Children from about four years old want a toy that performs for them at the flick of one switch. We need a small battery robot figure that dances to music on a table or hard floor, swaying from foot to foot, with hands that light up and can be posed. It will be sold in three versions that differ only in the sign on the face.

It is a cheap toy, and every piece and every minute at the bench counts. We run our own lines and toolroom, so tooling can be paid off over the volume. Final assembly is by hand, with simple jigs. Children will hold a foot while the figure dances, twist its hands and carry it by whatever sticks out. None of this may damage the drive or free a small part. Parents change the batteries, which must be a kind that any shop sells.

| Need | Target or limit |
|---|---|
| Volume | 100,000 a year, all versions |
| Height, width, depth | at most 205 x 145 x 100 mm |
| Mass with batteries | at most 300 g |
| Supply | 4.5 V, about 1.1 W while dancing |
| Playing time | at least 5 hours a set |
| Dance | about 90 sways a minute, each foot moving at least 20 mm sideways |
| Foot held while dancing | no damage to the drive |
| Standing, switched off | on a slope of 8 degrees, any way round |
| Hands | turn at least 20 degrees each way and stay put |
| Pull (ASTM F963) | 67 N on any part a child can grip |
| Twist of a hand (ASTM F963) | 0.45 N m |
| Battery door | opens only with a tool; any screw stays with it |

---

### What the dance and the child ask for

Two sets of loads matter. The dance itself is light: I estimate 5 mN m at the cranks to sway a 260 g figure. The child is heavy: 67 N on a hand, a foot or the battery door, 0.45 N m on a wrist, and a foot held fast while the motor runs. The drive is therefore sized for the dance and protected from the child, and the hands and shells have to take the pull.

### Cells first, because they are the largest lump

At 4.5 V, 1.1 W is 0.25 A. Three AAA cells of about 1 Ah would last 4 hours, short of the 5. Three C cells weigh nearly 200 g, which with 192 g of toy breaks the mass limit. Three AA cells hold about 2 Ah and weigh 69 g.

They lie crosswise behind the legs, at 58, 73 and 88 mm above the floor. Stood upright they would need 55 mm of height instead of 45, and would push the head up. The motor and gears go in front of the legs to balance them.

### One motor for two legs

A motor for each leg would add 18 g and a second load on the cells, and the legs would drift out of step. One 130-size motor drives two equal crank gears that mesh with each other, so the legs cannot lose time.

Each leg hangs on a peg 82 mm above the floor. A crank pin with 3 mm throw, 20 mm below the peg, runs in a slot in the leg. The swing is asin(3/20) = 8.6 degrees to each side of a middle that leans 7.2 degrees outward, and the foot moves 2 x 82 x sin 8.6° = 25 mm. The pins stand half a turn apart and the cranks turn against each other, so both legs swing the same way together: one goes out as the other comes upright. Connecting rods would give the same motion with two more pieces and two more joints.

The ankles are rigid. Each sole has a flat 25 mm wide and a 10 degree bevel on both sides, so that a shoe tilted by up to 10 degrees still bears along a line from heel to toe. A leg reaches 15.8 degrees outward, so at that end the shoe may roll onto its curved edge; this is to be tested.

### Sixty to one, and why not a worm

At the 3.9 V left after diode and transistor, a 6,800 rpm motor runs free at about 5,900 rpm and stalls at 1.3 mN m. Three stages of 10:30, 10:40 and 10:50 give 60 to 1. That is 98 rpm free and 1.3 x 60 x 0.7 = 55 mN m stalled, so the dance's 5 mN m leaves about 90 rpm.

A worm would do it in one stage, but at 40% efficiency it stalls at 31 mN m with fresh cells, which about halves the room for a clutch between dancing and stalling.

The motor lies across the body. Pointing forward, its can, rear boss and shaft take 36.5 mm, against about 34 mm between case floor and shell. A fatter body would still meet the brief but adds plastic all round. A crown gear turns the corner and costs no more than a spur wheel.

### A clutch between dancing and stalling

On cells run down to 1.2 V each, the motor stalls at 55 x 3.0/3.9 = 42 mN m at the cranks. The clutch must slip below that and well above 5. A spring presses the 40-tooth wheel on six 30 degree ramps, with 1.6 N as they ride out. At 4.3 mm radius and a friction of 0.2 this holds 1.6 x 0.88 x 4.3 = 6 mN m, or 30 at the cranks. Friction between 0.12 and 0.3 moves that from 26 to 36.

### Hands that turn but do not come off

A separate shoulder would be one more joint to pull apart, so each arm is a solid core on the body front. It ends in a 7.4 mm spigot. The glove's back half goes over it as a closed socket, and carries bending and twist without loading the glove's screw. A key on the front half runs in a groove and holds the glove on: 67 N on 3.2 x 1.45 mm is 14 MPa in shear. A 60 degree wedge in a 110 degree notch gives 25 degrees each way, and an O-ring brakes the turn.

### Shells, seams and processes

At this volume nearly everything that is not bought is injection moulded. Head, body and gloves part on the plane through the ears and pull fore and aft. Shells are ABS, 1.6 mm thick, and 1.3 mm on the gloves. The face sign sits on a separate mask, so a new version needs only a new mask.

Gears are acetal, which runs on steel and on ABS with a little grease. Legs are PA6 for toughness and for their snap prongs; both faces are alike, so one piece serves left and right. Crank gears and soles also serve both sides. Soles are PVC for grip. The clutch shaft is headed from wire, springs are coiled, and cell contacts are stamped from nickel-plated steel.

Bought parts are cells, motor, 28 mm speaker, slide switch, two 3 mm LEDs, connectors, the motor's capacitor, O-rings, gear pin, insert, retaining washer and screws.

### A battery door without snaps

Two rigid tongues at the cover's top corners overlap the bay's plate by 1.1 mm. The cover slides down 1.3 mm to free them, once its single M2 screw is undone. A nylon washer keeps that screw in the cover. A pull of 67 N near the cover's top edge puts about 26 N on each tongue.

### Leads past moving legs

The board stands above the neck, out of reach of the cranks. Its plugs have 2, 3, 4 and 5 poles, so only the two lamps' plugs can be swapped, which does no harm. The plus lead runs behind the right leg and is wedged in two clips. Lamp leads lie in a 1.1 mm slit in each arm, its floor 1.5 mm ahead of the seam, where the sliding cover cannot pinch them. The speaker's lead has slack, so it can be plugged in with the face held off.

### Building and opening it

The gear case is filled on a jig whose two pins pass through timing holes in the case floor and the cranks. Then the front half closes it and the legs go on their pegs. Switch and gear case go into the body front, and the cell bay is screwed over them. Hands, head and shoes follow, then cells and cover. Head, cell bay and cover are screwed on from behind, so a repairer can reach the drive.

### Check against the brief

- Volume: not shown. The main pieces are moulded and the jig has two pins, but mould cavities and bench minutes for about 400 a working day have to be worked out.
- Size: met, 182 x 130 x about 87 mm of 205 x 145 x 100, with the mask.
- Mass: met as drawn, 261 g of 300. Thicker arms and legs and a deeper body must fit in the other 39 g.
- Supply: 4.5 V met. Motor 0.1 A, speaker 0.11 A and lamps 0.024 A make about 1.05 W by estimate; to be measured.
- Playing time: about 8 hours by capacity; to be tested.
- Dance: foot travel met, 25 mm against 20. About 90 sways a minute rests on the estimated load; to be tested. On cells run down to 1.2 V it is missed: 98 x 3.0/3.9 x (1 - 5/42) = 66. The motor must be wound over a third faster, and pulsed by the sound chip to hold 90 on fresh cells.
- Held foot: slips at about 30 mN m. Near the ends of the swing the crank gains leverage and the pin's force rises above 10 N, so a jam there is to be tested.
- Slope: the centre of mass is about 82 mm up, so 8 degrees moves it 12 mm, with the heel about 23 mm behind the hips. Backward has the least to spare. To be tested, also with the legs leaning.
- Hands: 25 degrees each way against 20, met. The O-ring's hold is to be tested.
- Pull on hands: 67 N x 14.8 mm on 27 mm³ is 37 MPa at the wrist, and a little more toward the shoulder. ABS gives about 40 to 45, so a pull across the palm is to be tested. At the fingertips, 26 mm out, the same pull gives about 64 MPa: missed. A child could snap off a hand, so before release the arms must become a third thicker from shoulder to spigot, which gives 27 x 1.33³ = 64 mm³ and 67 x 26 / 64 = 27 MPa, with room for the higher stress toward the shoulder. Sleeves, gloves and O-rings have to grow with them, and the wrists to move about 1 mm outward to clear the body and the bay's screw posts; the brief has 15 mm of width to spare.
- Pull along the arm, which also loads the glove's screw, and on cover, ears, mask, head and the shoes' snaps: to be tested.
- Pull on legs: missed fore and aft. At the belly, 44 mm above the floor, the leg's section modulus is 12.5 mm³ without its slanted rib, so 15 N at the sole already gives 53 MPa. A solid bar of the same outline would reach only 27 N. I have kept the thin leg for a shallow body, but a child could snap it off. Before release the legs must be 9 mm thick, with rims and web of 3 mm because a solid bar that deep would mould with voids. Their section modulus of 83 mm³ gives 67 x 44 / 83 = 36 MPa; the gap between bay and gear case then grows by 5 mm. The round shells have no room for that: moved forward, the gear case meets the neck, and moved back, the lowest contacts meet the cover. How body, neck and head become deeper, with longer crank pins, wider belly slots and larger sockets in the shoes, has to be worked out; the brief has 13 mm of depth to spare. The pins must grow thicker too: 67 N outward on a shoe at the end of its swing puts 67 x 82 / 20 = 275 N on the crank pin. With the thin leg that is 275 x 2.15 / 12 = 49 MPa, to be tested; with a 9 mm leg it would be 275 x 4.75 / 12 = 109 MPa, and acetal yields at about 65. A pin 6.5 mm thick, on a wider journal, brings it back to 275 x 4.75 / 27 = 48 MPa. The ABS hip pegs take 275 - 67 = 208 N: without their screws' help 208 x 2.05 / 9.3 = 46 MPa now, and 104 with a 9 mm leg. Pegs 7 mm thick, in larger eyes and with wider shoulders and screw heads to keep the legs on, give 208 x 4.65 / 33.5 = 29 MPa. The model has neither change yet: its arms and legs are still the thin ones.
- Twist of a hand: about 31 MPa on the stop, to be tested. The slit spigot has to carry the same twist past the O-ring's groove, on two strips of about 2.4 x 4.5 mm: about 35 MPa in shear, where ABS yields at about 25. Missed; arms a third thicker bring it to 35 / 1.33³ = 15 MPa.
- Battery door: met, one captive screw.
- Cheapness: not costed.

design.py (build123d, millimetres) builds the pieces and their assembly, and ends with product, the parts list, where each made piece names the folder of its shop programs. Its other words: bodies: what moves as one, the first standing still; joins: how the copies of a body hold; joints: a tree, each at 0 in the pose drawn; holds_by: the pair that keeps a setting, or hand, or load; stops: copies that meet at the end of a range; loops: pins that close a linkage; couples: gears, screws, belts and cables; cables: drawn only; order: each copy with the way it comes from, and how far; show: about six seconds of the product at work; set: formed after fitting; along: threaded on before the wire is fixed; yearly: how many are made in a year; spec: the ratings, loads, sizes and flows of such a product; drives: what moves each axis. Part 1 of 2:

FILE: design.py
import math
from functools import cache

from build123d import *


# Dancing toy robot. x is the figure's right, y its front, z up. Pairs of numbers are (x, z) or (radius, z).
REAR, FRONT, WHOLE = -1, 1, 0
WALL, THIN = 1.6, 1.5  # shells; inner mouldings
DRAFT, RIB_DRAFT, SHUT_OFF = 1.0, 0.7, 4  # the last where a mould's halves shut on each other
CORNER, ROOT = 0.75, 0.4  # inside radii: between two walls, and at the root of a rib or boss
FAR = 46  # beyond the shells in y

# Tapping screws
SCREW, PILOT, CLEAR, BOSS = 2.3, 1.8, 2.5, 4.6
TINY, TINY_PILOT, TINY_CLEAR = 1.7, 1.35, 1.9
SMALL, SMALL_PILOT, SMALL_CLEAR, SMALL_BOSS = 2.0, 1.6, 2.2, 4.2

# Head
HEAD = ((0, 182), (14, 180.6), (27, 175.6), (35.3, 167.5), (40.6, 155), (42.5, 139), (42.5, 118), (41.7, 98), (41, 86))
SEAM_Z, SEAM_R = 97.4, 118  # the head's rim: its height at the ears, and the arc on which it dips
LIP, LIP_HIGH = 0.8, 1.0
EAR_Z, EAR_ROOT, EAR_BOW, EAR_BLEND = 130, 33, 2.6, 0.8
EAR = ((0, 48.9, 11.2, 4.6), (3, 48, 11, 4.4), (5.5, 45.8, 10.8, 3.4), (7.8, 41.4, 10.6, 2))  # y, reach in x, half height, corner
WELLS = [(s * x, z) for x, z in ((28.6, 163.7), (33.2, 119.8)) for s in (1, -1)]
WELL_D, WELL_WALL, WELL_FLOOR, HEAD_JOINT, WELL_BLEND = 5.2, 1.2, 2.5, 4.0, 0.4
NECK_R, FLANGE_R, FLANGE_Z, FLANGE_T, NECK_KEY = 38.2, 39.8, 101.4, 2.0, 3.0
MASK_Z, MASK_W, MASK_H, MASK_T, SIGN_D = 130, 56, 54, 1.6, 27
MASK_PEGS, MASK_PEG = [(-19, 128), (19, 128)], 2.0
SPEAKER_D, SPEAKER_Z, SPEAKER_Y, SPEAKER_RIM = 28, 159, 17.0, 2.5
GRILLE = ((161.5, 20), (165, 16), (168.5, 9))  # height and length of each sound slot

# Body, waistcoat and sleeves
BODY = ((0, 40.8), (14, 42.1), (26.4, 46.3), (35.3, 53.8), (38.9, 64), (39.8, 78), (40.3, 100))
RIM_Z, RIM_R, RIM_LEDGE = 90.3, 128, 2  # the body's rim: its lowest height, and the arc on which it rises to the arms
VEST_PROUD, VEST_HEM, VEST_DRAFT = 1.5, 56.8, 1.5
VEST_TOP = ((0, 84.6), (11, 85.8), (19, 88.1), (26.5, 90.9), (35, 93.8), (FAR, 95.6))
VEST_ARCH = ((35, VEST_HEM + 3), (35.7, 69), (37, 74.5), (39.5, 79.3), (FAR, 81))
LEG_SLOT_X, LEG_SLOT_TOP, LEG_SLOT_W = 11, 68.3, 4.4
WRIST, ARM_ANGLE, WRIST_TURN = (44.7, 80.2), 31, 25
SLEEVE_R, SLEEVE_WALL, SLEEVE_END, SLEEVE_BLEND = 4.8, 1.4, 0.9, 0.7  # the groove under each sleeve is deeper at the back, where the cover slides into it
ARM_NECK, ARM_CORE, ARM_ROOT = 4.3, 2.9, 10  # the arm's core: its radius ahead of the seam and behind it, and how far up it runs
SPIGOT_R, SPIGOT_END, STOP_END, WIRE_WAY, WIRE_FLOOR = 3.72, -7.1, -9.8, 1.1, 1.5
STOP_HALF = 30  # degrees to each side: a wedge in each glove stops it in a notch of the spigot's end
KEY_R, KEY_W, KEY_END = 2.6, 3.2, -8.5  # a key in each glove keeps it on its spigot
RING_BORE, RING_CORD, RING_AT = 6, 1, -4.2  # an O-ring brakes each wrist
BODY_SCREWS = [(s * 33, z) for z in (68, 85) for s in (1, -1)]
COVER_SCREW, COVER_WELL = (0, 46.5), 5.0
COVER_SCREW_L, COVER_BOSS_Y, INSERT_L, WASHER_D, WASHER_T, WASHER_POCKET = 10, -9.7, 4, 4, 0.4, 4.5
COVER_SEAT = COVER_BOSS_Y - WASHER_POCKET - THIN
TONGUE_X, TONGUE_W, TONGUE_TIP, TONGUE_HIGH, SHELF_T, COVER_SLIDE = 33, 5, -2.2, 1.25, 2.2, 1.3  # the cover's tongues
SWITCH_Z, SWITCH_Y, SWITCH_HOLES, SWITCH_THROW, LEVER, KNOB = 66, 32.5, 15, 3, 3, 5.2
LEVER_L, KNOB_Y = 6, 3.4  # from the switch's plate

# Glove, from the wrist down: knuckle and tip of each finger
FINGERS = (((1, -10.5), (4.1, -23.3)), ((-1, -13), (-3.6, -25.8)), ((-2.6, -11), (-8.6, -19.5)))
FINGER_R, GLOVE_WALL, BAND_R, CUFF_R, BAND_TOP, FINGER_BLEND = 3.95, 1.3, 5.0, 6.0, -0.3, 1.5
SOCKET_R, SOCKET_END = 3.8, -7.0  # band and cuff are a closed ring on the back half
PALM, PALM_SIZE = (-1.3, -14.5), (7, 5.3, 9.5)
GLOVE_SCREW, GLOVE_SEAT, GLOVE_WELL = (-1.3, -17.3), -1.1, 5.0
LAMP, LAMP_Y, GLOVE_PEG = (-0.5, -12.8), 0.8, 1.4

# Cell bay: three AA cells (IEC LR6, 14.5 x 50.5 at most), crosswise
BAY_FRONT, BAY_FLOOR, BAY_RIB = -4.7, -6.2, 4.2
GATE_FLAT = 43.4  # a flat on the plate's lower edge keeps the gate's stub off the cover
CELL_D, CELL_L, CELL_Y, CELL_PITCH = 14.3, 50.3, -13.5, 15
CELL_Z = [73 + k * CELL_PITCH for k in (-1, 0, 1)]
CELL_SLANT = 12  # the top cell goes in on a straight line this steep, under the head's rim and past its neighbour
CONTACT_X, CONTACT_T, CONTACT_W, CONTACT_H, CONTACT_LIP, TAB_W, TAB_L = 27.4, 0.38, 8, 11.1, 8.5, 3.2, 5.4
DIMPLE_D, DIMPLE_H = 2.4, 0.8  # reaches a cell's shortest pip, 1 mm, with 0.6 to spare; at a minus end it centres the spring
BAY_RIM = BAY_FLOOR - CONTACT_H
TAB_BEND, TAB_NECK, WIRE_CLIPS = 0.4, 1.15, [(21.5, 91), (21.5, 72)]
CLIP_DRAFT = 6  # each clip's slot narrows from its mouth and wedges the lead's insulation
CELL_SPRING = dict(wire=0.45, outer=5.2, active_coils=3, free_length=7.5, fitted_length=2 * CONTACT_X - DIMPLE_H - CELL_L)

# Board
BOARD_W, BOARD_H, BOARD_T, BOARD_CORNER, BOARD_Y, BOARD_Z = 44, 26, 1.2, 1.5, -1.2, 119
BOARD_HOLES, BOARD_GUSSET = [(-18, -6), (18, -6)], 8
POLES = {"Lamp": 2, "Speaker": 3, "Drive": 4, "Supply": 5}  # JST ZH; only the two lamps' plugs are alike, and they may be swapped
SOCKETS = {"left lamp": (-17.5, "Lamp"), "drive": (-9.5, "Drive"), "speaker": (-0.75, "Speaker"), "cells": (8.75, "Supply"), "right lamp": (17.5, "Lamp")}  # x and kind
SOCKET_ROW, POLE_PITCH, SOCKET_H, PLUG_H = 9, 1.5, 4.5, 6.5


def pole_x(name, pole):
    x, kind = SOCKETS[name]
    return x + (pole - (POLES[kind] + 1) / 2) * POLE_PITCH


# Drive: 10:30, 10:40 and 10:50 give 60 to 1
MODULE, PRESSURE, SHIFT, BACKLASH = 0.5, 20, 0.3, 0.05
PINION_TEETH, CROWN_TEETH, CLUTCH_TEETH, CRANK_TEETH = 10, 30, 40, 50
MESH_PLAY, PIN, PIN_PRESS, PIN_RUN = 0.05, 2.0, 1.95, 2.1


def centres(a, b, shift=SHIFT):
    return MODULE * ((a + b) / 2 + shift) + MESH_PLAY


AXIS_X, CRANK_Z, HIP_Z = centres(CRANK_TEETH, CRANK_TEETH, 0) / 2, 62, 82
CLUTCH_Z = CRANK_Z + centres(CRANK_TEETH, PINION_TEETH)
MOTOR_Z = CLUTCH_Z + centres(CLUTCH_TEETH, PINION_TEETH)
CRANKS, HIPS = ([(s * AXIS_X, z) for s in (1, -1)] for z in (CRANK_Z, HIP_Z))
CLUTCH, CROWN = (AXIS_X, CLUTCH_Z), (AXIS_X, MOTOR_Z)
THROW, CRANK_PIN, JOURNAL, TRUNNION, CRANK_TURN = 3, 5, 11.4, 5, 41
TIMING_R, TIMING_D = 8.2, 2.1  # a jig pin through the case floor and this hole sets each crank
CASE_BACK, CASE_FLOOR, CASE_SPLIT, CASE_ROOF, CASE_FRONT = 2.6, 4.1, 12, 19.9, 21.4
CASE_HALF, CASE_BOTTOM, CASE_TOP, HOOD_CORNER = 27.8, 46.8, 102.6, 0.6  # the radius inside the hood just clears the motor's end
CASE_SCREWS, CASE_PEGS = [(0, 50.2), (-24.4, 75), (24.4, 99.2)], [(0, 72), (4, 99.4)]
CRANK_Y, CLUTCH_Y, WHEEL_Y, CROWN_Y = (4.5, 7.2), (4.3, 7.6), (8.8, 11), (8.4, 15.3, 16.5)
DOGS, DOG_HIGH, DOG_RAMP, DOG_START, DOG_R = 6, 0.5, 30, 2.9, 4.5
CLUTCH_SPRING = dict(wire=0.35, outer=4.9, active_coils=5, free_length=12.2, fitted_length=7.8)
SHAFT_Y, SHAFT_COLLAR, SHAFT_COLLAR_T, SHAFT_BREAK = (2.7, 22.3), 5.2, 0.8, 0.2
LEAD, FUNNEL, GATE_WELL, GATE_SINK = 0.3, 0.8, 2.2, 0.3  # lead-ins; wells for the stubs of gates
WHEEL_GATE, CROWN_GATE = (0, 6.5), (4.6, 0)
MOTOR_X, MOTOR_D, MOTOR_FLAT, MOTOR_L, MOTOR_NOSE, MOTOR_TAIL = -1.0, 20.1, 15.1, 25, 6.15, 10  # FA-130
TERMINAL_X, TERMINAL_GAP, PINION_X, PINION_L = -22.5, 7, 2.4, 4.6

# Legs and shoes; a leg is measured from its hip, a shoe from the floor under its leg
LEG_X, LEG_W, LEG_T, LEG_WEB, LEG_RIM, HIP_PEG = 18.5, 9.4, 3.8, 2.6, 1.6, 4.6
ANKLE_Z, ANKLE_LEDGE, PRONGS, PRONG_GAP, BARB = 28, 1.5, 6.2, 3.8, 0.6
SHOE_HALF, HEEL, TOE, SHOE_PEAK, SHOE_RIM, SHOE_TOP = 21.8, -23.5, 41, 1, 1.15, 25.4
PLAN_FULL, SIDE_FULL, HEEL_FULL, TOE_FULL = 2.25, 2.35, 3.3, 2.8  # 2 is an ellipse; more is fuller
COLLAR_A, COLLAR_B, COLLAR_Y, COLLAR_TOP, COLLAR_SLANT = 10, 11.5, -1, 38.7, 27
COLLAR_NOTCH = (-LEG_W / 2 - 1.1, 0, COLLAR_TOP - 4.2)
TOE_ROWS, TOE_PITCH = 3, 4.7
TOE_VENTS = ((0, 14, 7, 1.7), (7.6, 11.5, 3, 2.3), (-7.6, 11.5, 3, 2.3))  # x, first y, length and width: long slots between two rows of eyelets
SOLE_T, SOLE_LIP, SOLE_FLAT, SOLE_BEVEL = 2.4, 1.7, 25, 10
SOLE_SCREWS, SOLE_SEAT = [(0, -17), (0, 32)], 3.6
SOLE_GATE, SOLE_GATE_WELL, SOLE_GATE_SINK = (0, (HEEL + TOE) / 2), 4, 0.5

BASE = (Align.CENTER, Align.CENTER, Align.MIN)


def tan(degrees):
    return math.tan(math.radians(degrees))


def at_y(y):
    """A sketch plane across y, with x and z as its coordinates."""
    return Plane.XZ.offset(-y)


def on_y(place, y=0.0, way=1, turn=0.0):
    """The place of a piece whose own z runs along y."""
    return Location(Plane((place[0], y, place[1]), x_dir=(1, 0, 0), z_dir=(0, way, 0))) * Rot(0, 0, turn)


def rounds(places, y0, y1, d, draft=0.0, mode=Mode.ADD):
    """Posts or holes along y: d across at y0, and wider by the draft toward y1."""
    with Locations(*[on_y(place, y0, 1 if y1 > y0 else -1) for place in places]):
        if draft:
            Cone(d / 2, d / 2 + abs(y1 - y0) * tan(draft), abs(y1 - y0), align=BASE, mode=mode)
        else:
            Cylinder(d / 2, abs(y1 - y0), align=BASE, mode=mode)


def pilots(places, mouth, bottom, d=PILOT):
    """Cored holes for tapping screws, which narrow from their mouth."""
    rounds(places, mouth, bottom, d + 0.1, -RIB_DRAFT, Mode.SUBTRACT)


def funnels(places, mouth, way, d, deep=LEAD):
    """Lead-ins at 45 degrees to holes along y, which run from their mouth that way."""
    rounds(places, mouth + way * (deep + 0.1), mouth, d - 0.2, 45, Mode.SUBTRACT)


def pegs(places, tip, root, d, draft):
    """Posts along y with a lead-in at the tip."""
    shoulder = tip + math.copysign(LEAD, root - tip)
    rounds(places, tip, shoulder, d - 2 * LEAD, 45)
    rounds(places, shoulder, root, d, draft)


def ribs(places, y0, y1, wide, high, draft=RIB_DRAFT, mode=Mode.ADD):
    """Ribs or pockets along y: wide by high at y0, and larger by the draft toward y1."""
    with BuildSketch(at_y(y0)) as tips:
        with Locations(*places):
            Rectangle(wide, high)
    extrude(tips.sketch, amount=abs(y1 - y0), dir=(0, y1 - y0, 0), taper=-draft, mode=mode)


def flat_at(y):
    """The largest flat face that lies across y there."""
    return faces().filter_by(Plane.XZ).filter_by_position(Axis.Y, y - 0.01, y + 0.01).sort_by(SortBy.AREA)[-1]


def feet(y):
    """The edges round all that stands free on that face."""
    return flat_at(y).inner_wires().edges()


def half_turn(face, side, axis=Axis.Z):
    """The solid that a face in the seam's plane sweeps on one side of the seam."""
    with BuildPart() as solid:
        revolve(face, axis if side >= 0 else -axis, 180 if side else 360)
    return solid.part


@cache
def meridian(profile, inset):
    """The face between the axis and a profile, which starts on the axis, drawn in by inset."""
    down = 1 if profile[0][1] > profile[-1][1] else -1
    line = Edge.make_spline(list(map(Vector, profile)), [Vector(1, 0), Vector(profile[-1]) - Vector(profile[-2])])
    points = [line @ (k / 20) + (line % (k / 20)).rotate(Axis.Z, -90 * down) * inset for k in range(21)]
    with BuildSketch(Plane.XZ) as face:
        with BuildLine():
            Spline((0, points[0].Y), *points[1:], tangents=(line % 0, line % 1))
            Polyline(points[-1], (0, points[-1].Y), (0, points[0].Y))
        make_face()
    return face.sketch


@cache
def capsule(profile, side, inset=0.0):
    return half_turn(meridian(profile, inset), side)


@cache
def under_seam():
    """All that lies under the head's rim, which dips from the ears to the back and to the front."""
    with BuildPart() as drum:
        with BuildSketch(Plane.YZ):
            with Locations((0, SEAM_Z - SEAM_R)):
                Circle(SEAM_R)
        extrude(amount=70, both=True)
    return drum.part


# Head


@cache
def ears(side, inset=0.0):
    with BuildPart() as pads:
        for y, reach, half, corner in EAR:
            reach, half, corner = reach - inset, half - inset, max(corner - inset, 0.6)
            with BuildSketch(at_y(side * y * (1 - inset / 7))):
                with BuildLine():
                    Polyline((reach - EAR_BOW, EAR_Z + half), (EAR_ROOT, EAR_Z + half), (EAR_ROOT, EAR_Z - half), (reach - EAR_BOW, EAR_Z - half))
                    ThreePointArc((reach - EAR_BOW, EAR_Z - half), (reach, EAR_Z), (reach - EAR_BOW, EAR_Z + half))
                make_face()
                fillet(vertices().group_by(Axis.X)[-1], corner)
        loft()
        mirror(about=Plane.YZ)
    return pads.part


@cache
def head_shell(side):
    """Half of the head with its ears, and the groove that takes the neck's flange."""
    with BuildPart() as shell:
        add(capsule(HEAD, side))
        add(under_seam(), mode=Mode.SUBTRACT)
        fillet([e for e in edges() if e.geom_type == GeomType.BSPLINE and e.center().Z < SEAM_Z], 1.0)
        add(ears(side))
        fillet([e for e in faces().filter_by(GeomType.REVOLUTION).edges() if abs(e.center().Z - EAR_Z) < EAR[0][2] + 1 and abs(e.center().Y) > 0.5], EAR_BLEND)
        add(capsule(HEAD, side, WALL), mode=Mode.SUBTRACT)
        add(ears(side, THIN), mode=Mode.SUBTRACT)
        with BuildSketch(Plane.XZ, mode=Mode.PRIVATE) as groove:
            for s in (1, -1):
                z = FLANGE_Z + s * (FLANGE_T / 2 + 0.05)
                Polygon(*[(NECK_R + 0.2, z + s * 0.25), (FLANGE_R + 1, z - s * 0.15), (FLANGE_R + 1, z + s * 1.7), (NECK_R + 0.2, z + s * 1.3)][::s], align=None)
        add(half_turn(groove.sketch, side))
    return shell.part


def head_lip(outer, inner):
    """The lip along the head's seam, between two depths in the wall; it stops at the ears and the neck."""
    with BuildSketch(Plane.XZ) as lip:
        add(Plane.XZ.to_local_coords(meridian(HEAD, outer)))
        add(Plane.XZ.to_local_coords(meridian(HEAD, inner)), mode=Mode.SUBTRACT)
        with Locations((0, EAR_Z), (0, SEAM_Z - 5)):
            Rectangle(2 * FAR, 26 + 2 * (WALL - inner), mode=Mode.SUBTRACT)
        mirror(about=Plane.YZ)
    return lip.sketch


@cache
def make_head_back():
    with BuildPart() as part:
        rounds(WELLS, HEAD_JOINT + 1.2, -FAR, WELL_D + 2 * WELL_WALL, DRAFT)
        add(capsule(HEAD, WHOLE, WALL / 2), mode=Mode.INTERSECT)
        add(head_shell(REAR))
        rounds(WELLS, WELL_FLOOR, -FAR, WELL_D, DRAFT, Mode.SUBTRACT)
        fillet(edges(Select.LAST).filter_by(GeomType.BSPLINE), WELL_BLEND)
        rounds(WELLS, WELL_FLOOR, HEAD_JOINT, CLEAR, mode=Mode.SUBTRACT)
        rounds(WELLS, HEAD_JOINT, HEAD_JOINT + 1.2, BOSS + 0.2, 10, Mode.SUBTRACT)  # sockets for the front's bosses
        extrude(head_lip(LIP, WALL + 0.3), amount=LIP_HIGH + 0.1, dir=(0, -1, 0), mode=Mode.SUBTRACT)
    return part.part


def grille():
    with BuildSketch(at_y(SPEAKER_Y + 3)) as slots:
        for z, length in GRILLE:
            with Locations((0, z)):
                SlotOverall(length, 1.4)
    return slots.sketch


@cache
def make_head_front():
    speaker, back = [(0, SPEAKER_Z)], SPEAKER_Y - SPEAKER_RIM
    with BuildPart() as part:  # all but its rim and ears
        rounds(speaker, back, FAR, SPEAKER_D + 2.5, RIB_DRAFT)
        rounds(speaker, back, FAR, SPEAKER_D + 0.3, -RIB_DRAFT, Mode.SUBTRACT)
        rounds(WELLS, HEAD_JOINT, FAR, BOSS, RIB_DRAFT)
        add(capsule(HEAD, WHOLE, WALL / 2), mode=Mode.INTERSECT)
        add(head_shell(FRONT))
        fillet(edges(Select.NEW), ROOT)
        with BuildPart():
            ribs([(s * (SPEAKER_D / 2 - 0.4), SPEAKER_Z) for s in (1, -1)], SPEAKER_Y, FAR, 2, 1.1)  # the speaker's seat
            ribs([(0, SPEAKER_Z + s * (SPEAKER_D / 2 - 0.4)) for s in (1, -1)], SPEAKER_Y, FAR, 1.1, 2)
            ribs([(0, FLANGE_Z)], NECK_R + 0.4, FAR, NECK_KEY, FLANGE_T + 1, 0)
            add(capsule(HEAD, WHOLE, WALL / 2), mode=Mode.INTERSECT)
        extrude(head_lip(LIP + 0.1, WALL), amount=LIP_HIGH, dir=(0, -1, 0))
        pilots(WELLS[:2], HEAD_JOINT, 18.5)
        pilots(WELLS[2:], HEAD_JOINT, 21)
        rounds(MASK_PEGS, 30, FAR, MASK_PEG + 0.1, mode=Mode.SUBTRACT)
        extrude(grille(), amount=20, dir=(0, 1, 0), mode=Mode.SUBTRACT)
    return part.part


@cache
def make_mask():
    face = [(0, MASK_Z)]
    with BuildPart() as part:
        rounds(face, FAR, 30, SIGN_D, 3)  # the raised circle
        rounds(face, FAR, 30, SIGN_D - 3, -3, Mode.SUBTRACT)
        add(capsule(HEAD, FRONT, -MASK_T - 0.7), mode=Mode.INTERSECT)
        add(capsule(HEAD, FRONT, -MASK_T))
        add(capsule(HEAD, FRONT, -0.03), mode=Mode.SUBTRACT)
        for y, grow in ((20, 1.5), (FAR, 0)):
            with BuildSketch(at_y(y)):
                with Locations(*face):
                    Ellipse(MASK_W / 2 + grow - 1, MASK_H / 2 + grow - 1)
        loft(mode=Mode.INTERSECT)
        rounds(MASK_PEGS, 33.5, 38.9, MASK_PEG - 0.1, RIB_DRAFT)
    return part.part


# Body


@cache
def over_rim(side, lower=0.0):
    """All that lies over the body's rim."""
    with BuildPart() as drum:
        rounds([(0, RIM_Z + RIM_R)], -side, side * 70, 2 * (RIM_R + lower), RIB_DRAFT)
    return drum.part


def vest_outline(y, inset):
    inset += abs(y) * tan(VEST_DRAFT)
    top = [(x, z - inset * 1.04) for x, z in VEST_TOP]
    arch = [(x - inset * math.cos(k * 0.39), z + inset * math.sin(k * 0.39)) for k, (x, z) in enumerate(VEST_ARCH)]
    arch[0], arch[-1] = (arch[0][0], arch[0][1] + inset), (FAR, arch[-1][1])
    hem = (arch[0][0] - 3, VEST_HEM + inset)
    with BuildSketch(at_y(y)) as outline:
        with BuildLine():
            Spline(*[(-x, z) for x, z in top[:0:-1]], *top)
            Line((-hem[0], hem[1]), hem)
            for s in (1, -1):
                JernArc((s * hem[0], hem[1]), (s, 0), 3, s * 90)
                Spline(*[(s * x, z) for x, z in arch], tangents=((0, 1), (s, 0.1)))
                Line((s * FAR, arch[-1][1]), (s * FAR, top[-1][1]))
        make_face()
    return outline.sketch


def arm_place(hand):
    return Pos(hand * WRIST[0], 0, WRIST[1]) * Rot(0, -hand * ARM_ANGLE, 0)


def turned(points, side):
    """Half of a round shape about z, from its (radius, z) corners."""
    with BuildSketch(Plane.XZ) as section:
        Polygon(*points, align=None)
    return half_turn(section.sketch, side)


def on_arms(solid):
    return [arm_place(hand) * solid for hand in (1, -1)]


@cache
def torso(side, inset=0.0):
    """Half of the body with waistcoat and sleeves, drawn in by inset."""
    r, end, root = SLEEVE_R - inset * SLEEVE_WALL / WALL, SLEEVE_END - inset / 2, 20 - 3.8 * inset
    with BuildPart() as solid:
        loft([vest_outline(y, inset) for y in (-side, side * FAR)], ruled=True)
        add(capsule(BODY, side, inset - VEST_PROUD), mode=Mode.INTERSECT)
        if not inset:
            outside = faces().filter_by(GeomType.REVOLUTION).edges()
            fillet([e for e in outside if abs(e.center().Y) > 1], 0.8)
        add(capsule(BODY, side, inset))
        with BuildPart() as sleeves:
            add(on_arms(turned(((0, end), (r, end + 0.15), (r - root * 0.03, root), (0, root + 1)), side)))
            if not inset:
                split(bisect_by=Plane.XY.offset(VEST_TOP[-1][1] - 1.3), keep=Keep.BOTTOM)
        if not inset:
            roots = [e for f in faces().filter_by(GeomType.CONE) for e in f.edges().filter_by(GeomType.BSPLINE)]
            fillet([e for e in roots if e.length > 2 * SLEEVE_R and abs(e.center().X) > BODY[-1][0]], SLEEVE_BLEND)
    return solid.part


def body_shell(side):
    with BuildPart() as shell:
        add(torso(side))
        add(over_rim(side), mode=Mode.SUBTRACT)
        add(torso(side, WALL), mode=Mode.SUBTRACT)
        extrude(leg_slots(), amount=LEG_SLOT_W / 2, both=True, mode=Mode.SUBTRACT)
    return shell.part


def leg_slots():
    with BuildSketch(Plane.XZ) as slots:
        with Locations((LEG_SLOT_X, LEG_SLOT_TOP)):
            Rectangle(31, 30, align=(Align.MIN, Align.MAX))
        mirror(about=Plane.YZ)
    return slots.sketch


@cache
def tongues():
    """A shelf inside each top corner of the cover, with a rigid tongue that stands up in front of the bay's plate.."""
    with BuildPart() as part:
        ribs([(TONGUE_X + TONGUE_W, RIM_Z)], TONGUE_TIP, -FAR, 2 * TONGUE_W, 20, SHUT_OFF)
        add(over_rim(REAR), mode=Mode.SUBTRACT)
        add(capsule(BODY, REAR, WALL / 2), mode=Mode.INTERSECT)
        with BuildPart():
            ribs([(TONGUE_X + TONGUE_W / 2, RIM_Z)], TONGUE_TIP, BAY_FRONT + 0.1, TONGUE_W - 0.4, 20, 0)
            add(over_rim(REAR, -TONGUE_HIGH), mode=Mode.SUBTRACT)
            chamfer(faces().sort_by(Axis.Y)[0].edges().filter_by(lambda e: e.geom_type != GeomType.LINE), LEAD)
        add(over_rim(REAR, SHELF_T), mode=Mode.INTERSECT)
        mirror(about=Plane.YZ)
    return part.part


@cache
def make_back_cover():
    """Set on a little low, it slides up until its tongues catch; then the screw locks it there."""
    with BuildPart() as part:
        ribs([(s * 14, CELL_Z[1] - 0.3) for s in (1, -1)], CELL_Y - CELL_D / 2 - 0.3, -FAR, 1.15, 2 * CELL_PITCH + 4)  # hold the cells
        add(torso(REAR, WALL / 2), mode=Mode.INTERSECT)
        add(body_shell(REAR))
        fillet(edges(Select.NEW), ROOT)
        with BuildPart():
            rounds([COVER_SCREW], COVER_BOSS_Y, -FAR, COVER_WELL + 2 * WELL_WALL - 0.2, RIB_DRAFT)
            add(torso(REAR, WALL / 2), mode=Mode.INTERSECT)
        add(tongues())
        rounds([COVER_SCREW], COVER_SEAT, -FAR, COVER_WELL, DRAFT, Mode.SUBTRACT)
        rounds([COVER_SCREW], COVER_SEAT, COVER_SEAT + THIN, SMALL_CLEAR, mode=Mode.SUBTRACT)
        rounds([COVER_SCREW], COVER_SEAT + THIN, COVER_BOSS_Y, WASHER_D + 0.3, DRAFT, Mode.SUBTRACT)  # the screw's washer travels here
    return part.part


@cache
def neck(inset=0.0):
    """The front's neck with its flange."""
    low, high = FLANGE_Z - FLANGE_T / 2, FLANGE_Z + FLANGE_T / 2
    if inset:
        return turned(((0, 84), (NECK_R - inset, 84), (NECK_R - inset, high + 3), (0, high + 3)), FRONT)
    return turned(((NECK_R - THIN, 84), (NECK_R, 84), (NECK_R, low - 0.2), (FLANGE_R, low + 0.02), (FLANGE_R, high - 0.02), (NECK_R - THIN, high + 0.4)), FRONT)


def wrist_wedge(half):
    """A wedge from the wrist's axis toward the back, so many degrees to each side."""
    with BuildSketch(Plane.XY.offset(STOP_END)) as wedge:
        Polygon((0, 0), (-CUFF_R * tan(half), -CUFF_R), (CUFF_R * tan(half), -CUFF_R), align=None)
    return wedge.sketch


@cache
def arm_core(hand):
    """The solid arm, from the shoulder to the spigot that a glove turns on. Its back lies in the cover's half sleeve, off centre, so that the cover can slide.."""
    above, below, seat, top = RING_AT + RING_CORD / 2 + 0.15, RING_AT - RING_CORD / 2 - 0.15, RING_BORE / 2, BAND_TOP + 0.1
    with BuildPart() as part:
        with BuildSketch(Plane.XZ):
            Polygon(*[(hand * t, s) for t, s in ((3.7, SLEEVE_END), (3.7, ARM_ROOT), (-3.1, ARM_ROOT), (-3.7, ARM_ROOT / 2), (-3.7, SLEEVE_END))][::hand], align=None)
        extrude(amount=-20, taper=-RIB_DRAFT)
        ribs([(hand * -4.3, ARM_ROOT - 0.9)], CASE_FLOOR + 0.3, FAR, 3.8, 1.1)  # ties it to the screw's boss
        add(arm_place(hand).inverse() * torso(FRONT, WALL / 2), mode=Mode.INTERSECT)
        add(turned(((0, top), (ARM_NECK, top + 0.05), (ARM_NECK, SLEEVE_END + 0.5), (0, SLEEVE_END + 0.5)), FRONT))
        add(Pos(-hand * COVER_SLIDE * math.sin(math.radians(ARM_ANGLE)) / 2, 0, 0) * turned(((0, top - 0.5), (ARM_CORE, top - 0.5), (ARM_CORE - 0.3, ARM_ROOT - 0.2), (0, ARM_ROOT - 0.1)), REAR))
        add(turned(((0, top + 0.1), (0, SPIGOT_END), (SPIGOT_R - LEAD, SPIGOT_END + 0.05), (SPIGOT_R, SPIGOT_END + 0.4), (SPIGOT_R, below - 0.05), (seat, below), (seat, above), (SPIGOT_R, above + 0.05), (SPIGOT_R, BAND_TOP - 0.1), (SPIGOT_R - 0.3, top + 0.05)), WHOLE))
        with BuildPart():  # the spigot's end: the glove's stop swings in its notch, and the glove's key runs in its groove
            add(turned(((0, SPIGOT_END + 1), (0, STOP_END), (SPIGOT_R - LEAD, STOP_END + 0.05), (SPIGOT_R - 0.05, STOP_END + LEAD), (SPIGOT_R - 0.05, SPIGOT_END + 1)), WHOLE))
            extrude(wrist_wedge(STOP_HALF + WRIST_TURN), amount=SPIGOT_END + 1 - STOP_END, mode=Mode.SUBTRACT)
            with BuildSketch(Plane.XY.offset(KEY_END - 0.1)):
                with Locations((0, 1)):
                    Rectangle(10, 5, align=(Align.CENTER, Align.MIN))
                Circle(KEY_R - 0.1, mode=Mode.SUBTRACT)
            extrude(amount=SPIGOT_END - KEY_END + 0.3, mode=Mode.SUBTRACT)
    return part.part


def wire_way():
    """A deep, narrow slit in the arm's back: the lamp's wires lie on its floor, ahead of the seam and out of reach.."""
    with BuildPart() as way:
        ribs([(0, 0)], WIRE_FLOOR, -5, WIRE_WAY, 2 * ARM_ROOT + 2)
    return way.part


SWITCH_SCREWS = [(s * SWITCH_HOLES / 2, SWITCH_Z) for s in (1, -1)]


@cache
def make_body_front():
    with BuildPart() as part:  # all but its rim
        add(neck())
        with BuildPart() as ledge:
            add(capsule(BODY, FRONT, WALL / 2))
            add(over_rim(FRONT), mode=Mode.SUBTRACT)
            add(neck(THIN / 2), mode=Mode.SUBTRACT)
        add(over_rim(FRONT, RIM_LEDGE), mode=Mode.INTERSECT)
        ribs([(0, FLANGE_Z)], NECK_R + 0.1, FAR, NECK_KEY + 0.2, FLANGE_T + 2, 0, Mode.SUBTRACT)
        add(body_shell(FRONT))
        with BuildPart() as posts:
            rounds(BODY_SCREWS, CASE_FLOOR, FAR, BOSS, RIB_DRAFT)
            rounds(SWITCH_SCREWS, SWITCH_Y, FAR, SMALL_BOSS, RIB_DRAFT)
            add(torso(FRONT, WALL / 2), mode=Mode.INTERSECT)
        pilots(BODY_SCREWS, CASE_FLOOR, 19)
        pilots(SWITCH_SCREWS, SWITCH_Y, SWITCH_Y + 5.4, SMALL_PILOT)
        ribs([(0, SWITCH_Z)], SWITCH_Y + 4, FAR, KNOB + SWITCH_THROW + 0.8, KNOB + 0.6, 0, Mode.SUBTRACT)
        add([arm_place(hand) * arm_core(hand) for hand in (1, -1)])
        add(on_arms(wire_way()), mode=Mode.SUBTRACT)
    return part.part


def contact_seats():
    """Side (1 is right, -1 left), z and width of the contacts: cells lie in series, with plus at the lower right and minus at the upper left."""
    bridge = CELL_PITCH + CONTACT_W
    return [(s, CELL_Z[1] + s * z, w) for s in (1, -1) for z, w in ((CELL_PITCH / 2, bridge), (-CELL_PITCH, CONTACT_W))]


BOARD_SCREWS = [(x, BOARD_Z - y) for x, y in BOARD_HOLES]


@cache
def make_body_back():
    """The inner back of the body: cell bay, deck and the board's posts.."""
    deck, wall_x, bottom = FLANGE_Z - FLANGE_T / 2, CONTACT_X + CONTACT_T + 0.07, CELL_Z[0] - CONTACT_W / 2 - 1.5
    roof = CELL_Z[2] + CELL_PITCH / 2 + 0.6
    with BuildPart() as part:
        ribs([(0, (GATE_FLAT + FLANGE_Z) / 2)], BAY_FRONT, BAY_FLOOR, 2 * FAR, FLANGE_Z - GATE_FLAT, 0)
        ribs([(0, FLANGE_Z)], BAY_FRONT, -FAR, 2 * FAR, FLANGE_T, -RIB_DRAFT)
        ribs([(s * (wall_x + 0.8), (bottom + FLANGE_Z) / 2) for s in (1, -1)], BAY_RIM, BAY_FLOOR, 1.3, FLANGE_Z - bottom)
        ribs([(0, roof)], BAY_RIM, BAY_FLOOR, 2 * wall_x + 1.4, 1.2)
        with BuildSketch(at_y(BAY_FRONT)):  # uprights for the board
            with Locations(*[(x, (z + FLANGE_Z) / 2 + 2) for x, z in BOARD_SCREWS]):
                RectangleRounded(9, BOARD_SCREWS[0][1] - FLANGE_Z + 5, 1)
        extrude(amount=THIN)
        corners = edges().filter_by(Edge.is_interior).filter_by_position(Axis.Y, BAY_RIM + 1, BAY_FLOOR + 0.1).filter_by(lambda e: e.length > 3)
        seats = [e for e in corners if wall_x - 0.5 < abs(e.center().X) < wall_x + 0.5 and e.center().Z < roof]  # these stay square for the contacts
        fillet(corners - seats, CORNER)
        ribs([(0, z + CELL_PITCH / 2) for z in CELL_Z[:2]], BAY_FLOOR - BAY_RIB, BAY_FLOOR, 40, 1.1)
        ribs([(s * 13, CELL_Z[0] - CELL_PITCH / 2) for s in (1, -1)], BAY_FLOOR - BAY_RIB, BAY_FLOOR, 14, 1.1)  # open below, for a fingertip under the lowest cell
        rounds(BODY_SCREWS, CASE_BACK, BAY_FRONT, WELL_D + 2, DRAFT)
        fillet(feet(BAY_FLOOR) + feet(BAY_FRONT), ROOT)
        with BuildPart():  # gussets take the push of the widest plug into the deck
            with BuildSketch(Plane.YZ):
                Polygon((BAY_FLOOR + 0.5, FLANGE_Z), (BAY_FLOOR + 0.5, BOARD_Z + 2), (BAY_FLOOR - 1, BOARD_Z + 1.5), (BAY_FLOOR - BOARD_GUSSET, FLANGE_Z + FLANGE_T), (BAY_FLOOR - BOARD_GUSSET, FLANGE_Z), align=None)
            extrude(amount=BOARD_W / 2, both=True)
            ribs([(x, BOARD_Z) for x, _ in BOARD_SCREWS], BAY_FLOOR - BOARD_GUSSET - 1, BAY_FRONT, 1.1, 2 * BOARD_H, mode=Mode.INTERSECT)
        fillet(edges(Select.NEW), ROOT)
        with BuildPart(mode=Mode.SUBTRACT):  # notches that the cover's tongues pass through, and catch in front of
            ribs([(s * (TONGUE_X + TONGUE_W - 0.6), RIM_Z + 5) for s in (1, -1)], BAY_FRONT, BAY_FLOOR, 2 * TONGUE_W, 9, 0)
            add(over_rim(REAR, -0.12), mode=Mode.SUBTRACT)
        for s, z, wide in contact_seats():  # a lipped slot for each edge of a contact, and a window for its tab
            ribs([(s * (CONTACT_X + 0.05), z + e * (wide / 2 + 0.25)) for e in (1, -1)], BAY_FLOOR - CONTACT_LIP, BAY_FLOOR, 2, 1.9)
            ribs([(s * (CONTACT_X + CONTACT_T / 2), z)], BAY_FLOOR, BAY_RIM, CONTACT_T + 0.14, wide + 0.2, mode=Mode.SUBTRACT)
            ribs([(s * CONTACT_X, z)], BAY_FRONT, BAY_FLOOR, 1.1, TAB_W + 0.7, 0, Mode.SUBTRACT)
        ribs([(x + e * 0.9, z) for x, z in WIRE_CLIPS for e in (1, -1)], BAY_FRONT + 1.5, BAY_FRONT, 1, 3, CLIP_DRAFT)  # keep the plus lead off the leg
        rounds([COVER_SCREW], COVER_BOSS_Y, BAY_FLOOR, 6, RIB_DRAFT)
        rounds([COVER_SCREW], BAY_FRONT, BAY_FRONT - INSERT_L, 3, -RIB_DRAFT, Mode.SUBTRACT)  # for an M2 heat-set insert; the screw draws it against the shoulder
        rounds([COVER_SCREW], COVER_BOSS_Y, BAY_FRONT, SMALL_CLEAR, mode=Mode.SUBTRACT)
        funnels([COVER_SCREW], COVER_BOSS_Y, 1, SMALL_CLEAR)
        with BuildPart(mode=Mode.INTERSECT):  # the room inside the cover and the head's groove
            add(capsule(BODY, WHOLE, WALL + 0.25))
            split(bisect_by=Plane.XY.offset(deck - 2), keep=Keep.BOTTOM)
            hub(2 * NECK_R, deck - 2, BOARD_Z + BOARD_H)
        with BuildPart() as top:
            ribs([(0, FLANGE_Z)], BAY_FRONT, -FAR, 2 * FAR, FLANGE_T, -RIB_DRAFT)
            Cylinder(FLANGE_R, 120, align=BASE, mode=Mode.INTERSECT)
        ribs([(s * (TONGUE_X + TONGUE_W / 2), deck - 2) for s in (1, -1)], BAY_FLOOR - 4, BAY_FLOOR, 1.2, 5)  # back the plate where the tongues bear
        rounds(BODY_SCREWS, CASE_BACK - THIN, BAY_FLOOR, WELL_D - 0.5, RIB_DRAFT, Mode.SUBTRACT)
        rounds(BODY_SCREWS, CASE_BACK - THIN, CASE_BACK, CLEAR, mode=Mode.SUBTRACT)
        rounds(BOARD_SCREWS, BOARD_Y, BAY_FRONT, SMALL_BOSS, RIB_DRAFT)
        ribs([(s * (BOARD_W / 2 - 1), BOARD_Z - BOARD_H / 2 + 3) for s in (1, -1)], BOARD_Y, BAY_FRONT, 1.2, 3)  # bear the push on the plugs
        pilots(BOARD_SCREWS, BOARD_Y, BAY_FLOOR, SMALL_PILOT)
    return part.part


@cache
def make_switch_knob():
    with BuildPart() as part:
        Box(7, 7.4, 1.2, align=BASE)
        for z, size in ((1.2, KNOB + 0.05), (6.4, KNOB - 0.07)):
            with BuildSketch(Plane.XY.offset(z)):
                RectangleRounded(size, size, 0.8)
        loft()
        fillet(faces().sort_by(Axis.Z)[-1].edges(), 0.5)
        with BuildSketch():
            Rectangle(LEVER, LEVER)
        extrude(amount=LEVER_L - KNOB_Y, taper=RIB_DRAFT, mode=Mode.SUBTRACT)
    return part.part


# Gloves


@cache
def glove_form(side, inset=0.0):
    """Half of the right glove, drawn in by inset: band, cuff, palm and three fingers."""
    band, cuff, r = BAND_R - inset * (BAND_R - SOCKET_R) / GLOVE_WALL, CUFF_R - inset, FINGER_R - inset
    with BuildPart() as form:
        with BuildSketch(Plane.XZ, mode=Mode.PRIVATE) as wrist:
            with BuildLine():
                if inset:
                    Polyline((0, -12), (0, 1), (band, 1), (band, STOP_END - 0.2), (band - 1, -12), close=True)
                else:
                    Polyline((4.4, -12), (0, -12.2), (0, BAND_TOP + 0.1), (band, BAND_TOP - 0.02), (band, -4))
                    ThreePointArc((band, -4), (cuff, -5.7), (5.55, -7.3))
                    Spline((5.55, -7.3), (5.15, -9.3), (4.4, -12))
            make_face()
        add(half_turn(wrist.sketch, side))
        with BuildSketch(Plane.XZ, mode=Mode.PRIVATE) as palm:
            Ellipse(PALM_SIZE[0] - inset, PALM_SIZE[2] - inset)
            split(bisect_by=Plane.YZ)
        add(Pos(PALM[0], 0, PALM[1]) * half_turn(palm.sketch, side).transform_geometry(Matrix([[1, 0, 0, 0], [0, (PALM_SIZE[1] - inset) / (PALM_SIZE[0] - inset), 0, 0], [0, 0, 1, 0]])))
        for k, (knuckle, tip) in enumerate(FINGERS):
            with BuildSketch(Plane.XZ, mode=Mode.PRIVATE) as finger:
                SlotCenterPoint((0, -math.dist(knuckle, tip) / 2), (0, 0), 2 * r + k * 0.1)
                split(bisect_by=Plane.YZ)
            slant = math.degrees(math.atan2(knuckle[0] - tip[0], knuckle[1] - tip[1]))
            add(Pos(knuckle[0], 0, knuckle[1]) * Rot(0, slant, 0) * half_turn(finger.sketch, side))
        if not inset:
            fillet([e for e in edges().filter_by(GeomType.BSPLINE) if abs(e.center().Y) > 0.3 and e.center().Z < PALM[1]], FINGER_BLEND)
    return form.part


@cache
def glove_shell(side):
    with BuildPart() as shell:
        add(glove_form(side))
        add(glove_form(side, GLOVE_WALL), mode=Mode.SUBTRACT)
    return shell.part


def over_cuff(lower=0.0):
    """All that lies over the joint between the socket's front and the glove's front half."""
    with BuildPart() as block:
        with BuildSketch(Plane.YZ):
            Polygon((-1, SOCKET_END - lower), (9, SOCKET_END - lower + 10 * tan(DRAFT)), (9, 3), (-1, 3), align=None)
        extrude(amount=10, both=True)
    return block.part


def glove_half(side):
    """The back half goes over the spigot with its closed socket, and takes what bends or twists the hand; the front half holds the lamp, and keys the glove on."""
    with BuildPart() as part:
        if side == REAR:
            rounds([GLOVE_SCREW], 0, -8, GLOVE_WELL + 2, DRAFT)
            rounds([FINGERS[0][1]], 0, -8, GLOVE_PEG + 1, DRAFT)
            with BuildPart():  # the stop, in the notch of the spigot's end, and a half ring that backs that end on both sides
                extrude(wrist_wedge(STOP_HALF), amount=SPIGOT_END - STOP_END - 0.2)
                hub(2 * WIRE_FLOOR, STOP_END, SPIGOT_END, Mode.SUBTRACT)
                add(turned(((SOCKET_R, STOP_END), (2 * CUFF_R, STOP_END), (SOCKET_R, RING_AT)), REAR))
        else:
            rounds([GLOVE_SCREW], 0, 8, 4.4, DRAFT)
            rounds([FINGERS[0][1]], 0, 8, GLOVE_PEG + 2, DRAFT)
            rounds([LAMP], LAMP_Y + 1, 8, 5.2, DRAFT)
            with BuildSketch(Plane.XY.offset(KEY_END)):  # the key
                Rectangle(KEY_W, 8, align=(Align.CENTER, Align.MIN))
                Circle(KEY_R, mode=Mode.SUBTRACT)
            extrude(amount=SPIGOT_END - KEY_END + 0.05)
        add(glove_form(side, GLOVE_WALL / 2), mode=Mode.INTERSECT)
        add(glove_shell(side))
        if side == REAR:
            with BuildPart():
                add(glove_shell(FRONT))
                add(over_cuff(), mode=Mode.INTERSECT)
            hub(2 * SPIGOT_R, BAND_TOP - 0.5, BAND_TOP + 0.1, Mode.SUBTRACT, 35)  # leads the O-ring in
        else:
            add(over_cuff(0.04), mode=Mode.SUBTRACT)
        if side == REAR:
            rounds([GLOVE_SCREW], GLOVE_SEAT, -8, GLOVE_WELL, DRAFT, Mode.SUBTRACT)
            rounds([GLOVE_SCREW], GLOVE_SEAT, 0, TINY_CLEAR, mode=Mode.SUBTRACT)
            rounds([FINGERS[0][1]], 1.6, 0, GLOVE_PEG - 0.2, 3.5)  # a peg lines up the halves
        else:
            rounds([GLOVE_SCREW], 0, 4, TINY_PILOT, mode=Mode.SUBTRACT)
            rounds([FINGERS[0][1]], 0, 2, GLOVE_PEG + 0.15, mode=Mode.SUBTRACT)
            rounds([LAMP], 0, 8, 3.2, mode=Mode.SUBTRACT)
    return part.part


def other_hand(piece):
    with BuildPart() as part:
        mirror(piece, about=Plane.YZ)
    return part.part


@cache
def make_right_glove_back():
    return glove_half(REAR)


@cache
def make_right_glove_front():
    return glove_half(FRONT)


def make_left_glove_back():
    return other_hand(make_right_glove_back())


def make_left_glove_front():
    return other_hand(make_right_glove_front())


# Shoes


def shoe_plan(z, half, heel, toe):
    """The shoe's full oval at a height."""
    full = lambda v: math.copysign(abs(round(v, 9)) ** (2 / PLAN_FULL), v)
    with BuildSketch(Plane.XY.offset(z)) as plan:
        with BuildLine():
            Spline(*[(half * full(math.sin(t)), (heel + toe) / 2 - (toe - heel) / 2 * full(math.cos(t))) for t in (k * math.pi / 6 for k in range(12))], periodic=True)
        make_face()
    return plan.sketch


def under_tread(z):
    """All that lies under the tread, raised by z. It is bevelled along both sides."""
    side = [(SOLE_FLAT / 2, z), (FAR, z + (FAR - SOLE_FLAT / 2) * tan(SOLE_BEVEL)), (FAR, -20)]
    with BuildPart() as prism:
        with BuildSketch(Plane.XZ):
            Polygon(*side[::-1], *[(-x, v) for x, v in side], align=None)
        extrude(amount=70, both=True)
    return prism.part


@cache
def shoe_form(inset=0.0):
    """The right shoe with its collar, drawn in by inset."""
    with BuildPart() as form:
        with BuildSketch(Plane.XY.offset(15)):
            with Locations((0, COLLAR_Y)):
                Ellipse(COLLAR_A - inset + 0.2, COLLAR_B - inset + 0.2)
        with BuildSketch(Plane.XY.offset(46)):
            with Locations((0, COLLAR_Y)):
                Ellipse(COLLAR_A - inset - 0.6, COLLAR_B - inset - 0.6)
        loft()
        slant = Plane((0, 0, COLLAR_TOP), z_dir=(-tan(COLLAR_SLANT), 0, 1)).offset(-inset)
        split(bisect_by=slant, keep=Keep.BOTTOM)
        if not inset:
            fillet(faces().sort_by(Axis.Z)[-1].edges(), 0.7)
        dome = []
        for k in range(12):
            up = math.sin(math.radians(87) * (k / 11) ** 1.1)
            side, heel, toe = ((1 - up**full) ** (1 / full) * (1 - 0.025 * up) for full in (SIDE_FULL, HEEL_FULL, TOE_FULL))
            dome.append(shoe_plan(SHOE_RIM + (SHOE_TOP - SHOE_RIM - inset) * up, (SHOE_HALF - inset) * side,
                                  SHOE_PEAK + (HEEL + inset - SHOE_PEAK) * heel, SHOE_PEAK + (TOE - inset - SHOE_PEAK) * toe))
        loft(dome)
    return form.part


def toe_slots():
    with BuildSketch(Plane.XY.offset(16)) as slots:
        for x, y, length, width in TOE_VENTS:
            with Locations(*[(x, y + k * TOE_PITCH) for k in range(TOE_ROWS)]):
                SlotOverall(length, width)
    return slots.sketch

@cache
def make_right_shoe():
    ledge = ANKLE_Z - ANKLE_LEDGE
    with BuildPart() as part:
        with BuildSketch(Plane.XY.offset(ledge)):  # socket for the leg
            RectangleRounded(LEG_W + 2.6, LEG_T + 2.6, 1)
        extrude(amount=20, taper=-RIB_DRAFT)
        with Locations(*[(x, y, SOLE_SEAT + THIN) for x, y in SOLE_SCREWS]):
            Cone(BOSS / 2, BOSS / 2 + 20 * tan(RIB_DRAFT), 20, align=BASE)
        add(shoe_form(WALL / 2), mode=Mode.INTERSECT)
        with BuildPart() as shell:
            add(shoe_form())
            add(shoe_form(WALL), mode=Mode.SUBTRACT)
            add(under_tread(SHOE_RIM), mode=Mode.SUBTRACT)
        with BuildSketch(Plane.XY.offset(ANKLE_Z)):
            Rectangle(LEG_W + 0.2, LEG_T + 0.2)
        extrude(amount=20, taper=-RIB_DRAFT, mode=Mode.SUBTRACT)
        with Locations((0, 0, ledge)):
            Box(PRONGS + 0.2, LEG_T + 0.2, ANKLE_LEDGE, align=BASE, mode=Mode.SUBTRACT)
        with Locations(COLLAR_NOTCH):
            Box(2.6, 1.3, 4, align=BASE, mode=Mode.SUBTRACT)
        with Locations(*[(x, y, SOLE_SEAT + THIN) for x, y in SOLE_SCREWS]):
            Cone(PILOT / 2 + 0.05, PILOT / 2 + 0.05 - 13 * tan(RIB_DRAFT), 13, align=BASE, mode=Mode.SUBTRACT)
        extrude(toe_slots(), amount=10, mode=Mode.SUBTRACT)
    return part.part


def make_left_shoe():
    return other_hand(make_right_shoe())


@cache
def make_sole():
    lip = WALL + 0.25
    plan = lambda z, sides, ends: shoe_plan(z, SHOE_HALF - sides, HEEL + ends, TOE - ends)
    with BuildPart() as part:
        loft([plan(0, 1, 0.8), plan(2 * SOLE_T, 0.5, 0.3)], ruled=True)
        add(under_tread(SHOE_RIM), mode=Mode.INTERSECT)
        extrude(plan(0, lip, lip), amount=SOLE_T + SOLE_LIP, dir=(0, 0, 1))  # plate and lip inside the shoe
        extrude(plan(SOLE_T, lip + THIN, lip + THIN), amount=SOLE_LIP, dir=(0, 0, 1), mode=Mode.SUBTRACT)
        add(under_tread(0), mode=Mode.SUBTRACT)
        with Locations(*SOLE_SCREWS):
            with Locations((0, 0, 1)):
                Cone(WELL_D / 2 + 1.4, WELL_D / 2 + 1.3, SOLE_SEAT + THIN - 1, align=BASE)
            Cone(WELL_D / 2 + 0.1, WELL_D / 2, SOLE_SEAT, align=BASE, mode=Mode.SUBTRACT)
            Cylinder(CLEAR / 2, 8, align=BASE, mode=Mode.SUBTRACT)
        with Locations(SOLE_GATE):
            hub(SOLE_GATE_WELL, SOLE_GATE_SINK, 0, Mode.SUBTRACT, 45)
    return part.part


# Legs


def crank_pin(hand, radius=THROW):
    """Where a crank's pin stands, or its timing hole on the same ray: the cranks turn against each other, half a turn apart."""
    turn = math.radians(CRANK_TURN)
    return hand * AXIS_X - radius * math.cos(turn), CRANK_Z + hand * radius * math.sin(turn)


def slot_angle(hand):
    """How far outward the line from a hip to its crank pin leans."""
    x, z = crank_pin(hand)
    return math.degrees(math.atan2(hand * x - AXIS_X, HIP_Z - z))


SWING = math.degrees(math.asin(THROW / (HIP_Z - CRANK_Z)))
LEFT_OUT = slot_angle(-1) - slot_angle(1)


@cache
def make_leg():
    """Flat and alike on both faces, so that it serves left and right. Above the belly."""
    x, ankle, reach = LEG_X - AXIS_X, ANKLE_Z - HIP_Z, HIP_Z - CRANK_Z
    inner, outer, catch = x - LEG_W / 2, x + LEG_W / 2, ankle - ANKLE_LEDGE - 0.2
    slot = Rot(0, 0, slot_angle(1)) * Pos(0, -reach) * Rot(0, 0, 90)
    with BuildPart() as part:
        with BuildSketch(Plane.XZ):
            Circle(5)
            with Locations(slot):
                SlotCenterToCenter(2 * THROW, CRANK_PIN + 5.8)
            Polygon((-4.6, 0), (-6.5, -24), (inner, -33), (inner, ankle), (outer, ankle), (outer, -27), (4.6, 0), align=None)
            for s in (1, -1):  # two prongs that snap under the shoe's ledge
                prong = [(PRONG_GAP / 2, ankle + 1), (PRONGS / 2, ankle + 1), (PRONGS / 2, catch), (PRONGS / 2 + BARB, catch), (PRONGS / 2 + BARB, catch - 0.5), (PRONGS / 2 - 0.3, catch - 2.8), (PRONG_GAP / 2, catch - 2.8)]
                Polygon(*[(x + s * u, v) for u, v in prong][::-s], align=None)
            with Locations((x, ankle + 2)):
                SlotOverall(12, PRONG_GAP, rotation=90, mode=Mode.SUBTRACT)
            Circle(HIP_PEG / 2 + 0.15, mode=Mode.SUBTRACT)
            with Locations(slot):
                SlotCenterToCenter(2 * THROW + 0.4, CRANK_PIN + 0.25, mode=Mode.SUBTRACT)
        extrude(amount=LEG_T / 2, both=True)
        with BuildSketch(at_y(-LEG_WEB / 2)):  # pockets between rim and slanted ribs
            Polygon((-3.6, -5), (-4.6, -12), (5.6, -12), (4.2, -5), align=None)
            Polygon((3, -14), (3, -27), (1, -29), (inner + LEG_RIM, -32), (outer - LEG_RIM, -27.5), (6.2, -14), align=None)
            with Locations((x, -39.5)):
                Rectangle(LEG_W - 2 * LEG_RIM, 11)
            with Locations((x, -40)):
                Rectangle(1.1, 16, rotation=-22, mode=Mode.SUBTRACT)
        pockets = extrude(amount=LEG_T, mode=Mode.SUBTRACT)
        mirror(pockets, about=Plane.XZ, mode=Mode.SUBTRACT)
        for s in (1, -1):
            funnels([(0, 0)], s * LEG_T / 2, -s, HIP_PEG + 0.3)
    return part.part


# Gear case


def case_outline(y, inset=0.0):
    with BuildSketch(at_y(y)) as outline:
        with Locations((0, (CASE_TOP + CASE_BOTTOM) / 2)):
            Rectangle(2 * (CASE_HALF - inset), CASE_TOP - CASE_BOTTOM - 2 * inset)
        fillet(vertices().group_by(Axis.Y)[0], CRANK_Z - CASE_BOTTOM - inset)
        fillet(vertices().group_by(Axis.Y)[-1], 3 - inset)
    return outline.sketch


def hood_outline(y, inset=0.0):
    """The hood over motor, crown gear and clutch spring."""
    left, right, low, top = -CASE_HALF + 0.2 + inset, AXIS_X + 10.7 - inset, MOTOR_Z - 11.8 + inset, CASE_TOP - 0.2 - inset
    with BuildSketch(at_y(y)) as outline:
        Polygon((left, low), (AXIS_X - 5.4 + inset, low), (AXIS_X - 5.4 + inset, CLUTCH_Z - 5.4 + inset), (AXIS_X + 5.4 - inset * 0.6, CLUTCH_Z - 5.4 + inset),
                (right, MOTOR_Z - 4), (right, MOTOR_Z + 4 - inset * 0.4), (AXIS_X + 3 - inset * 0.4, top), (left, top), align=None)
        fillet(vertices(), 2.6 - inset)
    return outline.sketch


def motor_cradle(y):
    """Two saddles and a wall that carry the motor, from the case's split to y."""
    ribs([(x, MOTOR_Z + 0.6) for x in (MOTOR_X - 5, MOTOR_X - 16)], CASE_SPLIT, y, 1.1, MOTOR_D + 2.8)
    ribs([(MOTOR_X + 0.85, MOTOR_Z + 1.6)], CASE_SPLIT, y, 1.3, MOTOR_D + 0.6)


def motor_room():
    """The seats of the motor's can and of its two bosses."""
    with BuildSketch(Plane.YZ.offset(MOTOR_X)) as can:
        with Locations((CASE_SPLIT, MOTOR_Z)):
            Circle(MOTOR_D / 2 + 0.04)
            Rectangle(MOTOR_FLAT + 0.08, 2 * MOTOR_D, mode=Mode.INTERSECT)
    extrude(can.sketch, amount=-MOTOR_L, mode=Mode.SUBTRACT)
    for d, length in ((MOTOR_NOSE, 3), (MOTOR_TAIL, -MOTOR_L - 4)):
        with BuildSketch(Plane.YZ.offset(MOTOR_X)) as boss:
            with Locations((CASE_SPLIT, MOTOR_Z)):
                Circle(d / 2 + 0.03)
        extrude(boss.sketch, amount=length, mode=Mode.SUBTRACT)


@cache
def make_case_back():
    rise = (CASE_SPLIT - CASE_FLOOR) * tan(RIB_DRAFT)
    with BuildPart() as part:
        extrude(case_outline(CASE_FLOOR, -3), amount=THIN)
        rounds(CASE_SCREWS + CASE_PEGS, CASE_SPLIT, CASE_FLOOR, BOSS, RIB_DRAFT)
        rounds([CROWN], CROWN_Y[0] - 0.1, CASE_FLOOR, BOSS, RIB_DRAFT)
        motor_cradle(CASE_FLOOR)
        fillet(feet(CASE_FLOOR), ROOT)
        extrude(case_outline(CASE_SPLIT, WALL / 2), amount=CASE_SPLIT - CASE_BACK, mode=Mode.INTERSECT)
        with BuildPart():  # floor and wall
            loft([case_outline(CASE_FLOOR), case_outline(CASE_SPLIT, rise)])
            loft([case_outline(CASE_FLOOR, WALL), case_outline(CASE_SPLIT, WALL - rise)], mode=Mode.SUBTRACT)
            extrude(case_outline(CASE_FLOOR), amount=THIN)
            fillet(flat_at(CASE_FLOOR).edges(), CORNER)
        with BuildSketch(at_y(CASE_FLOOR)):  # lugs, clamped between the body's halves
            for x, z in BODY_SCREWS:
                with Locations((x - math.copysign(3.5, x), z)):
                    SlotCenterToCenter(7, 6.6)
        extrude(amount=THIN)
        motor_room()
        rounds(HIPS, LEG_T / 2 + 0.15, CASE_BACK, 7)
        pegs(HIPS, -LEG_T / 2 - 0.15, CASE_BACK, HIP_PEG, RIB_DRAFT)
        pilots(HIPS, -LEG_T / 2 - 0.15, CASE_FLOOR)
        rounds(CRANKS, CASE_BACK, CASE_FLOOR, JOURNAL + 0.2, mode=Mode.SUBTRACT)
        rounds([CLUTCH], CASE_BACK, CASE_FLOOR, PIN_RUN, mode=Mode.SUBTRACT)
        rounds([CROWN], CASE_SPLIT, CASE_FLOOR - 0.2, PIN + 0.04, mode=Mode.SUBTRACT)
        pilots(CASE_SCREWS, CASE_SPLIT, CASE_FLOOR - 0.3)
        pilots(CASE_PEGS, CASE_SPLIT, CASE_FLOOR, PIN)
        rounds(BODY_SCREWS, CASE_BACK, CASE_FLOOR, CLEAR, mode=Mode.SUBTRACT)
        rounds([crank_pin(hand, TIMING_R) for hand in (1, -1)], CASE_BACK, CASE_FLOOR, TIMING_D, mode=Mode.SUBTRACT)
        funnels(CRANKS, CASE_FLOOR, -1, JOURNAL + 0.2)
        funnels([CLUTCH], CASE_FLOOR, -1, PIN_RUN)
        funnels([CROWN], CROWN_Y[0] - 0.1, -1, PIN + 0.04)
        funnels(CASE_PEGS, CASE_SPLIT, -1, PIN + 0.1, FUNNEL / 2)
    return part.part
